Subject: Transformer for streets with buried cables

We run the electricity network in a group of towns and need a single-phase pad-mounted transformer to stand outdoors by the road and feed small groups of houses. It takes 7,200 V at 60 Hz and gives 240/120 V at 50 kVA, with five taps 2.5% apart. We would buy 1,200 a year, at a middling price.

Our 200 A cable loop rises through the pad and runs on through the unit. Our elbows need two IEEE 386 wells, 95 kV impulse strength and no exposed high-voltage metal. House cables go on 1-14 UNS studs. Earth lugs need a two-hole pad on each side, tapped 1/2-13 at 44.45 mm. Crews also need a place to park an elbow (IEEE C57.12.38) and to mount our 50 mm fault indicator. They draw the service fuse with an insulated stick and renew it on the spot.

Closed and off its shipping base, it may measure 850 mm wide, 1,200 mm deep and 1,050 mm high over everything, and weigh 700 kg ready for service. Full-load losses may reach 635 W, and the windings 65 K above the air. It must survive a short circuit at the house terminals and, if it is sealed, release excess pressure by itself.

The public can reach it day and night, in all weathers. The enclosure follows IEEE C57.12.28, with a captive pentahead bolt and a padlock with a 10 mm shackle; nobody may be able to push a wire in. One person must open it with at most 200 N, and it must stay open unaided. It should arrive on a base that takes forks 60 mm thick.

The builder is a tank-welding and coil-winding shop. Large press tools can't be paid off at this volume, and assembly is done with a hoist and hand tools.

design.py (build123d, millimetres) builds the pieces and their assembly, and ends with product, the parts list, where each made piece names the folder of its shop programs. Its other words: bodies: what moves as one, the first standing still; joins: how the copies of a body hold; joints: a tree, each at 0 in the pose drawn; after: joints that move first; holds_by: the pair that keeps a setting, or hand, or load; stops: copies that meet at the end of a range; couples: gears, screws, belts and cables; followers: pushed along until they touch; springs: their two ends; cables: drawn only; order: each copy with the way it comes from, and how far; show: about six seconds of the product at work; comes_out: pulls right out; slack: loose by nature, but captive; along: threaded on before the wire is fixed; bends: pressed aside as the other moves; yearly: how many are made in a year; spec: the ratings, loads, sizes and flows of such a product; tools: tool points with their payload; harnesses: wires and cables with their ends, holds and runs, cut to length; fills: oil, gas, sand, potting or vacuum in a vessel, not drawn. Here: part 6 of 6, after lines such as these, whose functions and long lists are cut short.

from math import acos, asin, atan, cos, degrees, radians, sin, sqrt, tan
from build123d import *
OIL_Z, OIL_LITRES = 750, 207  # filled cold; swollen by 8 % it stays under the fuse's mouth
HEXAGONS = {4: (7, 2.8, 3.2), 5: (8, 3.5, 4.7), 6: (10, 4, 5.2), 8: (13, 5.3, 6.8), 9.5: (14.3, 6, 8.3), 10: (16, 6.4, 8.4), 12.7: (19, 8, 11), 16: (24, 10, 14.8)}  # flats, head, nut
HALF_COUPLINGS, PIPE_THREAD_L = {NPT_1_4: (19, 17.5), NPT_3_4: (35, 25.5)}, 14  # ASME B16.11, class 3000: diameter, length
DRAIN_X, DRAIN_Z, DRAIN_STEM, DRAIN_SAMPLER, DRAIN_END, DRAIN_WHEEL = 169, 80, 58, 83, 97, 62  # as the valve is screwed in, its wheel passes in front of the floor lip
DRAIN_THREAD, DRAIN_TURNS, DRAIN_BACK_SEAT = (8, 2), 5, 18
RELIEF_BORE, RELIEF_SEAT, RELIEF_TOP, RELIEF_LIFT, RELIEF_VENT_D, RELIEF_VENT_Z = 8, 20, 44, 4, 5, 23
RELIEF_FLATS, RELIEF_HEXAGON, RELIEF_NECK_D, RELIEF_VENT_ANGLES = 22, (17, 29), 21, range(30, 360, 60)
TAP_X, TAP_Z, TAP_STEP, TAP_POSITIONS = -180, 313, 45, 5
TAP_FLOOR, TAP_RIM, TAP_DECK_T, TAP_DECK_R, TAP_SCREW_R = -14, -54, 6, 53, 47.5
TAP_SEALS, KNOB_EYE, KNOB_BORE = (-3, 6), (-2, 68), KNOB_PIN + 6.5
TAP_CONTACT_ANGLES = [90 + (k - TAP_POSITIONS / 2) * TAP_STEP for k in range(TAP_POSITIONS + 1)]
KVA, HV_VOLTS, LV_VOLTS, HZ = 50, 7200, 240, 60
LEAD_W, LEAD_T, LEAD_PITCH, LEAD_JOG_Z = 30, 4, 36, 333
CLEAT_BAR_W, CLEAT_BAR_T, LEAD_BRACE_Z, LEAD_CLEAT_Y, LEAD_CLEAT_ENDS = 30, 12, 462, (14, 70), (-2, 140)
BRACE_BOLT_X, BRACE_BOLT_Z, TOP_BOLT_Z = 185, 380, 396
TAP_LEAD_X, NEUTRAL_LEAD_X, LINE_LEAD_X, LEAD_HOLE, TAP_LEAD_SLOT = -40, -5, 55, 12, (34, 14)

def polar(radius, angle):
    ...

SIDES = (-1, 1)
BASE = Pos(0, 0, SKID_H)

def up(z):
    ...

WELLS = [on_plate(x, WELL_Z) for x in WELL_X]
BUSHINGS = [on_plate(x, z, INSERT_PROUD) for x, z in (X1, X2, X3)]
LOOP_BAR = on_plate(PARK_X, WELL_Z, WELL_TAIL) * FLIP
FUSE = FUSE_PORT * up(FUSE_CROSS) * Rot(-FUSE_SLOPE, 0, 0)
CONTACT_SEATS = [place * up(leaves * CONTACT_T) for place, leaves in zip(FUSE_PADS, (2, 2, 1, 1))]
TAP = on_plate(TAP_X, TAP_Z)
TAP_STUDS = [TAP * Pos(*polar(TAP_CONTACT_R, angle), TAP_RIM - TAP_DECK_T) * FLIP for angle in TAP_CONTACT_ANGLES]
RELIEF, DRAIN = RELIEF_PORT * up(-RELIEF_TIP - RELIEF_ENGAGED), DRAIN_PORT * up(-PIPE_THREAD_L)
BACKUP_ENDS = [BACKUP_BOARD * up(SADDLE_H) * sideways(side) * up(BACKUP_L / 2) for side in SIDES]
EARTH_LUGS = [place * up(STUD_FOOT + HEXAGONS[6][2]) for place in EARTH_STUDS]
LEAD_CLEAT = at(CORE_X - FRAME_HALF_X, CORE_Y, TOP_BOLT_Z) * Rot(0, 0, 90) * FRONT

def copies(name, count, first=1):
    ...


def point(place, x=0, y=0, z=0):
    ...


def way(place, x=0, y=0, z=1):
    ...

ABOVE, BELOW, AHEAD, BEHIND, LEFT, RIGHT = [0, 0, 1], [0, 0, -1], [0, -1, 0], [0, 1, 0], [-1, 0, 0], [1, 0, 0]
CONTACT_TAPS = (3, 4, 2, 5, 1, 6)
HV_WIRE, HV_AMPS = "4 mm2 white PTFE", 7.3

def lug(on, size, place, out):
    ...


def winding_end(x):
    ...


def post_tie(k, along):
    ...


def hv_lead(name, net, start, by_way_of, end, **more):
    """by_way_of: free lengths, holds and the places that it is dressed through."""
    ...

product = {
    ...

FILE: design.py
    # Supply: 7200 V, 60 Hz from the feeder at H1A, through the loop bar (200 A) to H1B.
    # Primary, 6.94 A: loop bar, line lead, bayonet fuse, fuse lead, backup fuse, winding lead, HV winding, tap leads and bridge, neutral lead, tank.
    # Secondary, 240/120 V, 208 A: X3 lead, inner winding, the two X2 leads, outer winding, X1 lead; a braid joins each to its stud.
    # Earth: core, strap, frame, frame earth, tank; hood, knuckles, wave washers, tank. Studs, knuckles' ends and their bores are masked for coating.
    # 7.5 V a turn at 1.52 T; about 135 W in the core and 485 W in the copper; impedance 1.9 %.
    # The nuts and screws over the leads' lugs go on for good only as the leads are fitted
    "harnesses": [
        hv_lead("Line lead", "H1", lug("Loop bar-1", "M6", LOOP_BAR * up(LEAD_T), ABOVE), [224, (-165, 115, 590), (-215, 205, 625), (-200, 240, 637)],
                lug("Fuse contact-2", "M5", CONTACT_SEATS[3], LEFT)),
        hv_lead("Fuse lead", "H1 fused", lug("Fuse contact-1", "M5", CONTACT_SEATS[2], RIGHT), [284, (-90, 180, 678), (-20, 287, 565)],
                lug("Backup fuse-1", "M6", BACKUP_ENDS[0], ABOVE)),
        hv_lead("Winding lead", "H1 winding", lug("Backup fuse-1", "M6", BACKUP_ENDS[1], BEHIND), [147, (242, 337, 501), (215, 374, 498), (175, 392, 484), "post", 169, (168, 390, 375)],
                winding_end(LINE_LEAD_X), holds=post_tie(1, BELOW)),
        hv_lead("Neutral lead", "H2", winding_end(NEUTRAL_LEAD_X), [183, (100, 376, 370), (56, 392, 425), "post", 205, (32, 404, 492), (-70, 430, 488)],
                lug("Earth stud-1", "M6", EARTH_LUGS[0], RIGHT), holds=post_tie(0, ABOVE)),
        {"name": "Frame earth", "after": "Fuse nut-1", "ends": {"a": lug("Earth stud-3", "M6", EARTH_LUGS[2], BEHIND), "b": lug("Earth stud-2", "M6", EARTH_LUGS[1], BELOW)},
         "runs": [{"via": ["a", 296, point(BASE, -125, 385, 290), point(BASE, -195, 432, 400), "b"], "dressed": True}],
         "wires": [["PE", "a.1", "b.1", "6 mm2 green-yellow PTFE"]]},
        {"name": "Tap leads", "after": "Fuse nut-1",
         "ends": {"coil": winding_end(TAP_LEAD_X),
                  **{f"t{k + 1}": lug(f"Tap contact-{k + 1}", "M5", place * up(HEXAGONS[5][2]), way(TAP, *polar(1, angle), 0))
                     for k, (place, angle) in enumerate(zip(TAP_STUDS, TAP_CONTACT_ANGLES))}},
         "holds": {"cleat": {"tie": "Lead cleat-1", "at": point(LEAD_CLEAT, LEAD_CLEAT_ENDS[1] - 20, 0, -CLEAT_BAR_T - 5), "along": AHEAD},
                   "fan": {"at": point(TAP, z=TAP_RIM - 120), "along": AHEAD}},
         "runs": [{"via": ["coil", 271, point(BASE, 50, 378, 355), point(BASE, -75, 400, 390), point(BASE, -113, 393, TOP_BOLT_Z), "cleat",
                           227, point(BASE, -128, 315, 390), point(BASE, TAP_X, 235, TAP_Z), "fan"], "cover": "ties", "dressed": True},
                  *[{"via": ["fan", 150, point(TAP, *polar(72, angle), TAP_RIM - 40), f"t{k + 1}"], "dressed": True} for k, angle in enumerate(TAP_CONTACT_ANGLES)]],
         "wires": [[f"tap {tap}", f"coil.{tap}", f"t{k}.1", HV_WIRE, HV_AMPS] for k, tap in enumerate(CONTACT_TAPS, 1)]},
    ],
    # The two strands of the cord on the tap changer's knob
    "cables": [{"d": 3, "finish": finish, "through": [["tap rotor", point(TAP, side * 4, *KNOB_EYE), [side, 0, -0.3]],
                                                      ["tank", point(TAP, -12 + 2 * side, -50, KNOB_EYE[1]), BELOW],
                                                      ["tank", point(TAP, 16 + 2 * side, -195, KNOB_EYE[1]), [0.2, 0, -1]]]}
               for side, finish in zip(SIDES, ("light grey plastic", "#c04a48 plastic"))],
    "fills": [{"in": "Tank floor-1", "of": "mineral oil", "litres": OIL_LITRES}],
    "spec": {
        "grams": 553000,
        # ka: what the wells and the loop bar carry for a short time; watts_lost: the most that the rating allows
        "kva": KVA, "volts": HV_VOLTS, "amps": 6.94, "secondary_volts": LV_VOLTS, "secondary_amps": 208, "hz": HZ, "ka": 10, "bil_kv": 95, "watts_lost": 635, "cooling": "ONAN",
        "mates": [*[[f"Bushing well-{k + 1}", "bushing well", point(place), AHEAD] for k, place in enumerate(WELLS)],
                  *[[f"LV bushing-{k + 1}", "bushing 5/8", point(place), AHEAD] for k, place in enumerate(BUSHINGS)],  # its hole and studs, with a 1-14 terminal
                  *[[name, "3/8-16"] for name in copies("Well stud", 2)], *[[name, "1-14"] for name in copies("LV stud", 3)],
                  *[[name, "5/8-11"] for name in copies("Lifting boss", 2)], *[[name, "1/2-13"] for name in copies("Earth pad", 2)]],
        "loads": [{"in": "Tank wall-1", "bar": 0.7}],  # the relief valve's setting; a rise of 60 K in the sealed tank gives 0.55
        "flows": [{"of": "air", "bar": 0.69, "in": point(RELIEF, z=3), "out": point(RELIEF, 0, RELIEF_FLATS / 2 - 1, RELIEF_VENT_Z), "open": {"relief": RELIEF_LIFT},
                   "shut": {"relief": 0}, "bore": 3.5},
                  {"of": "oil", "bar": 0.6, "in": point(DRAIN, z=PIPE_THREAD_L), "out": point(DRAIN, z=DRAIN_SAMPLER - 4), "open": {"drain": 360 * DRAIN_TURNS},
                   "shut": {"drain": 0}, "bore": 8}],
        "swap": {"pull": way(FUSE), "grip": "Fuse handle-1", "release": "fuse latch", "live": True, "tools": True},
    },
}
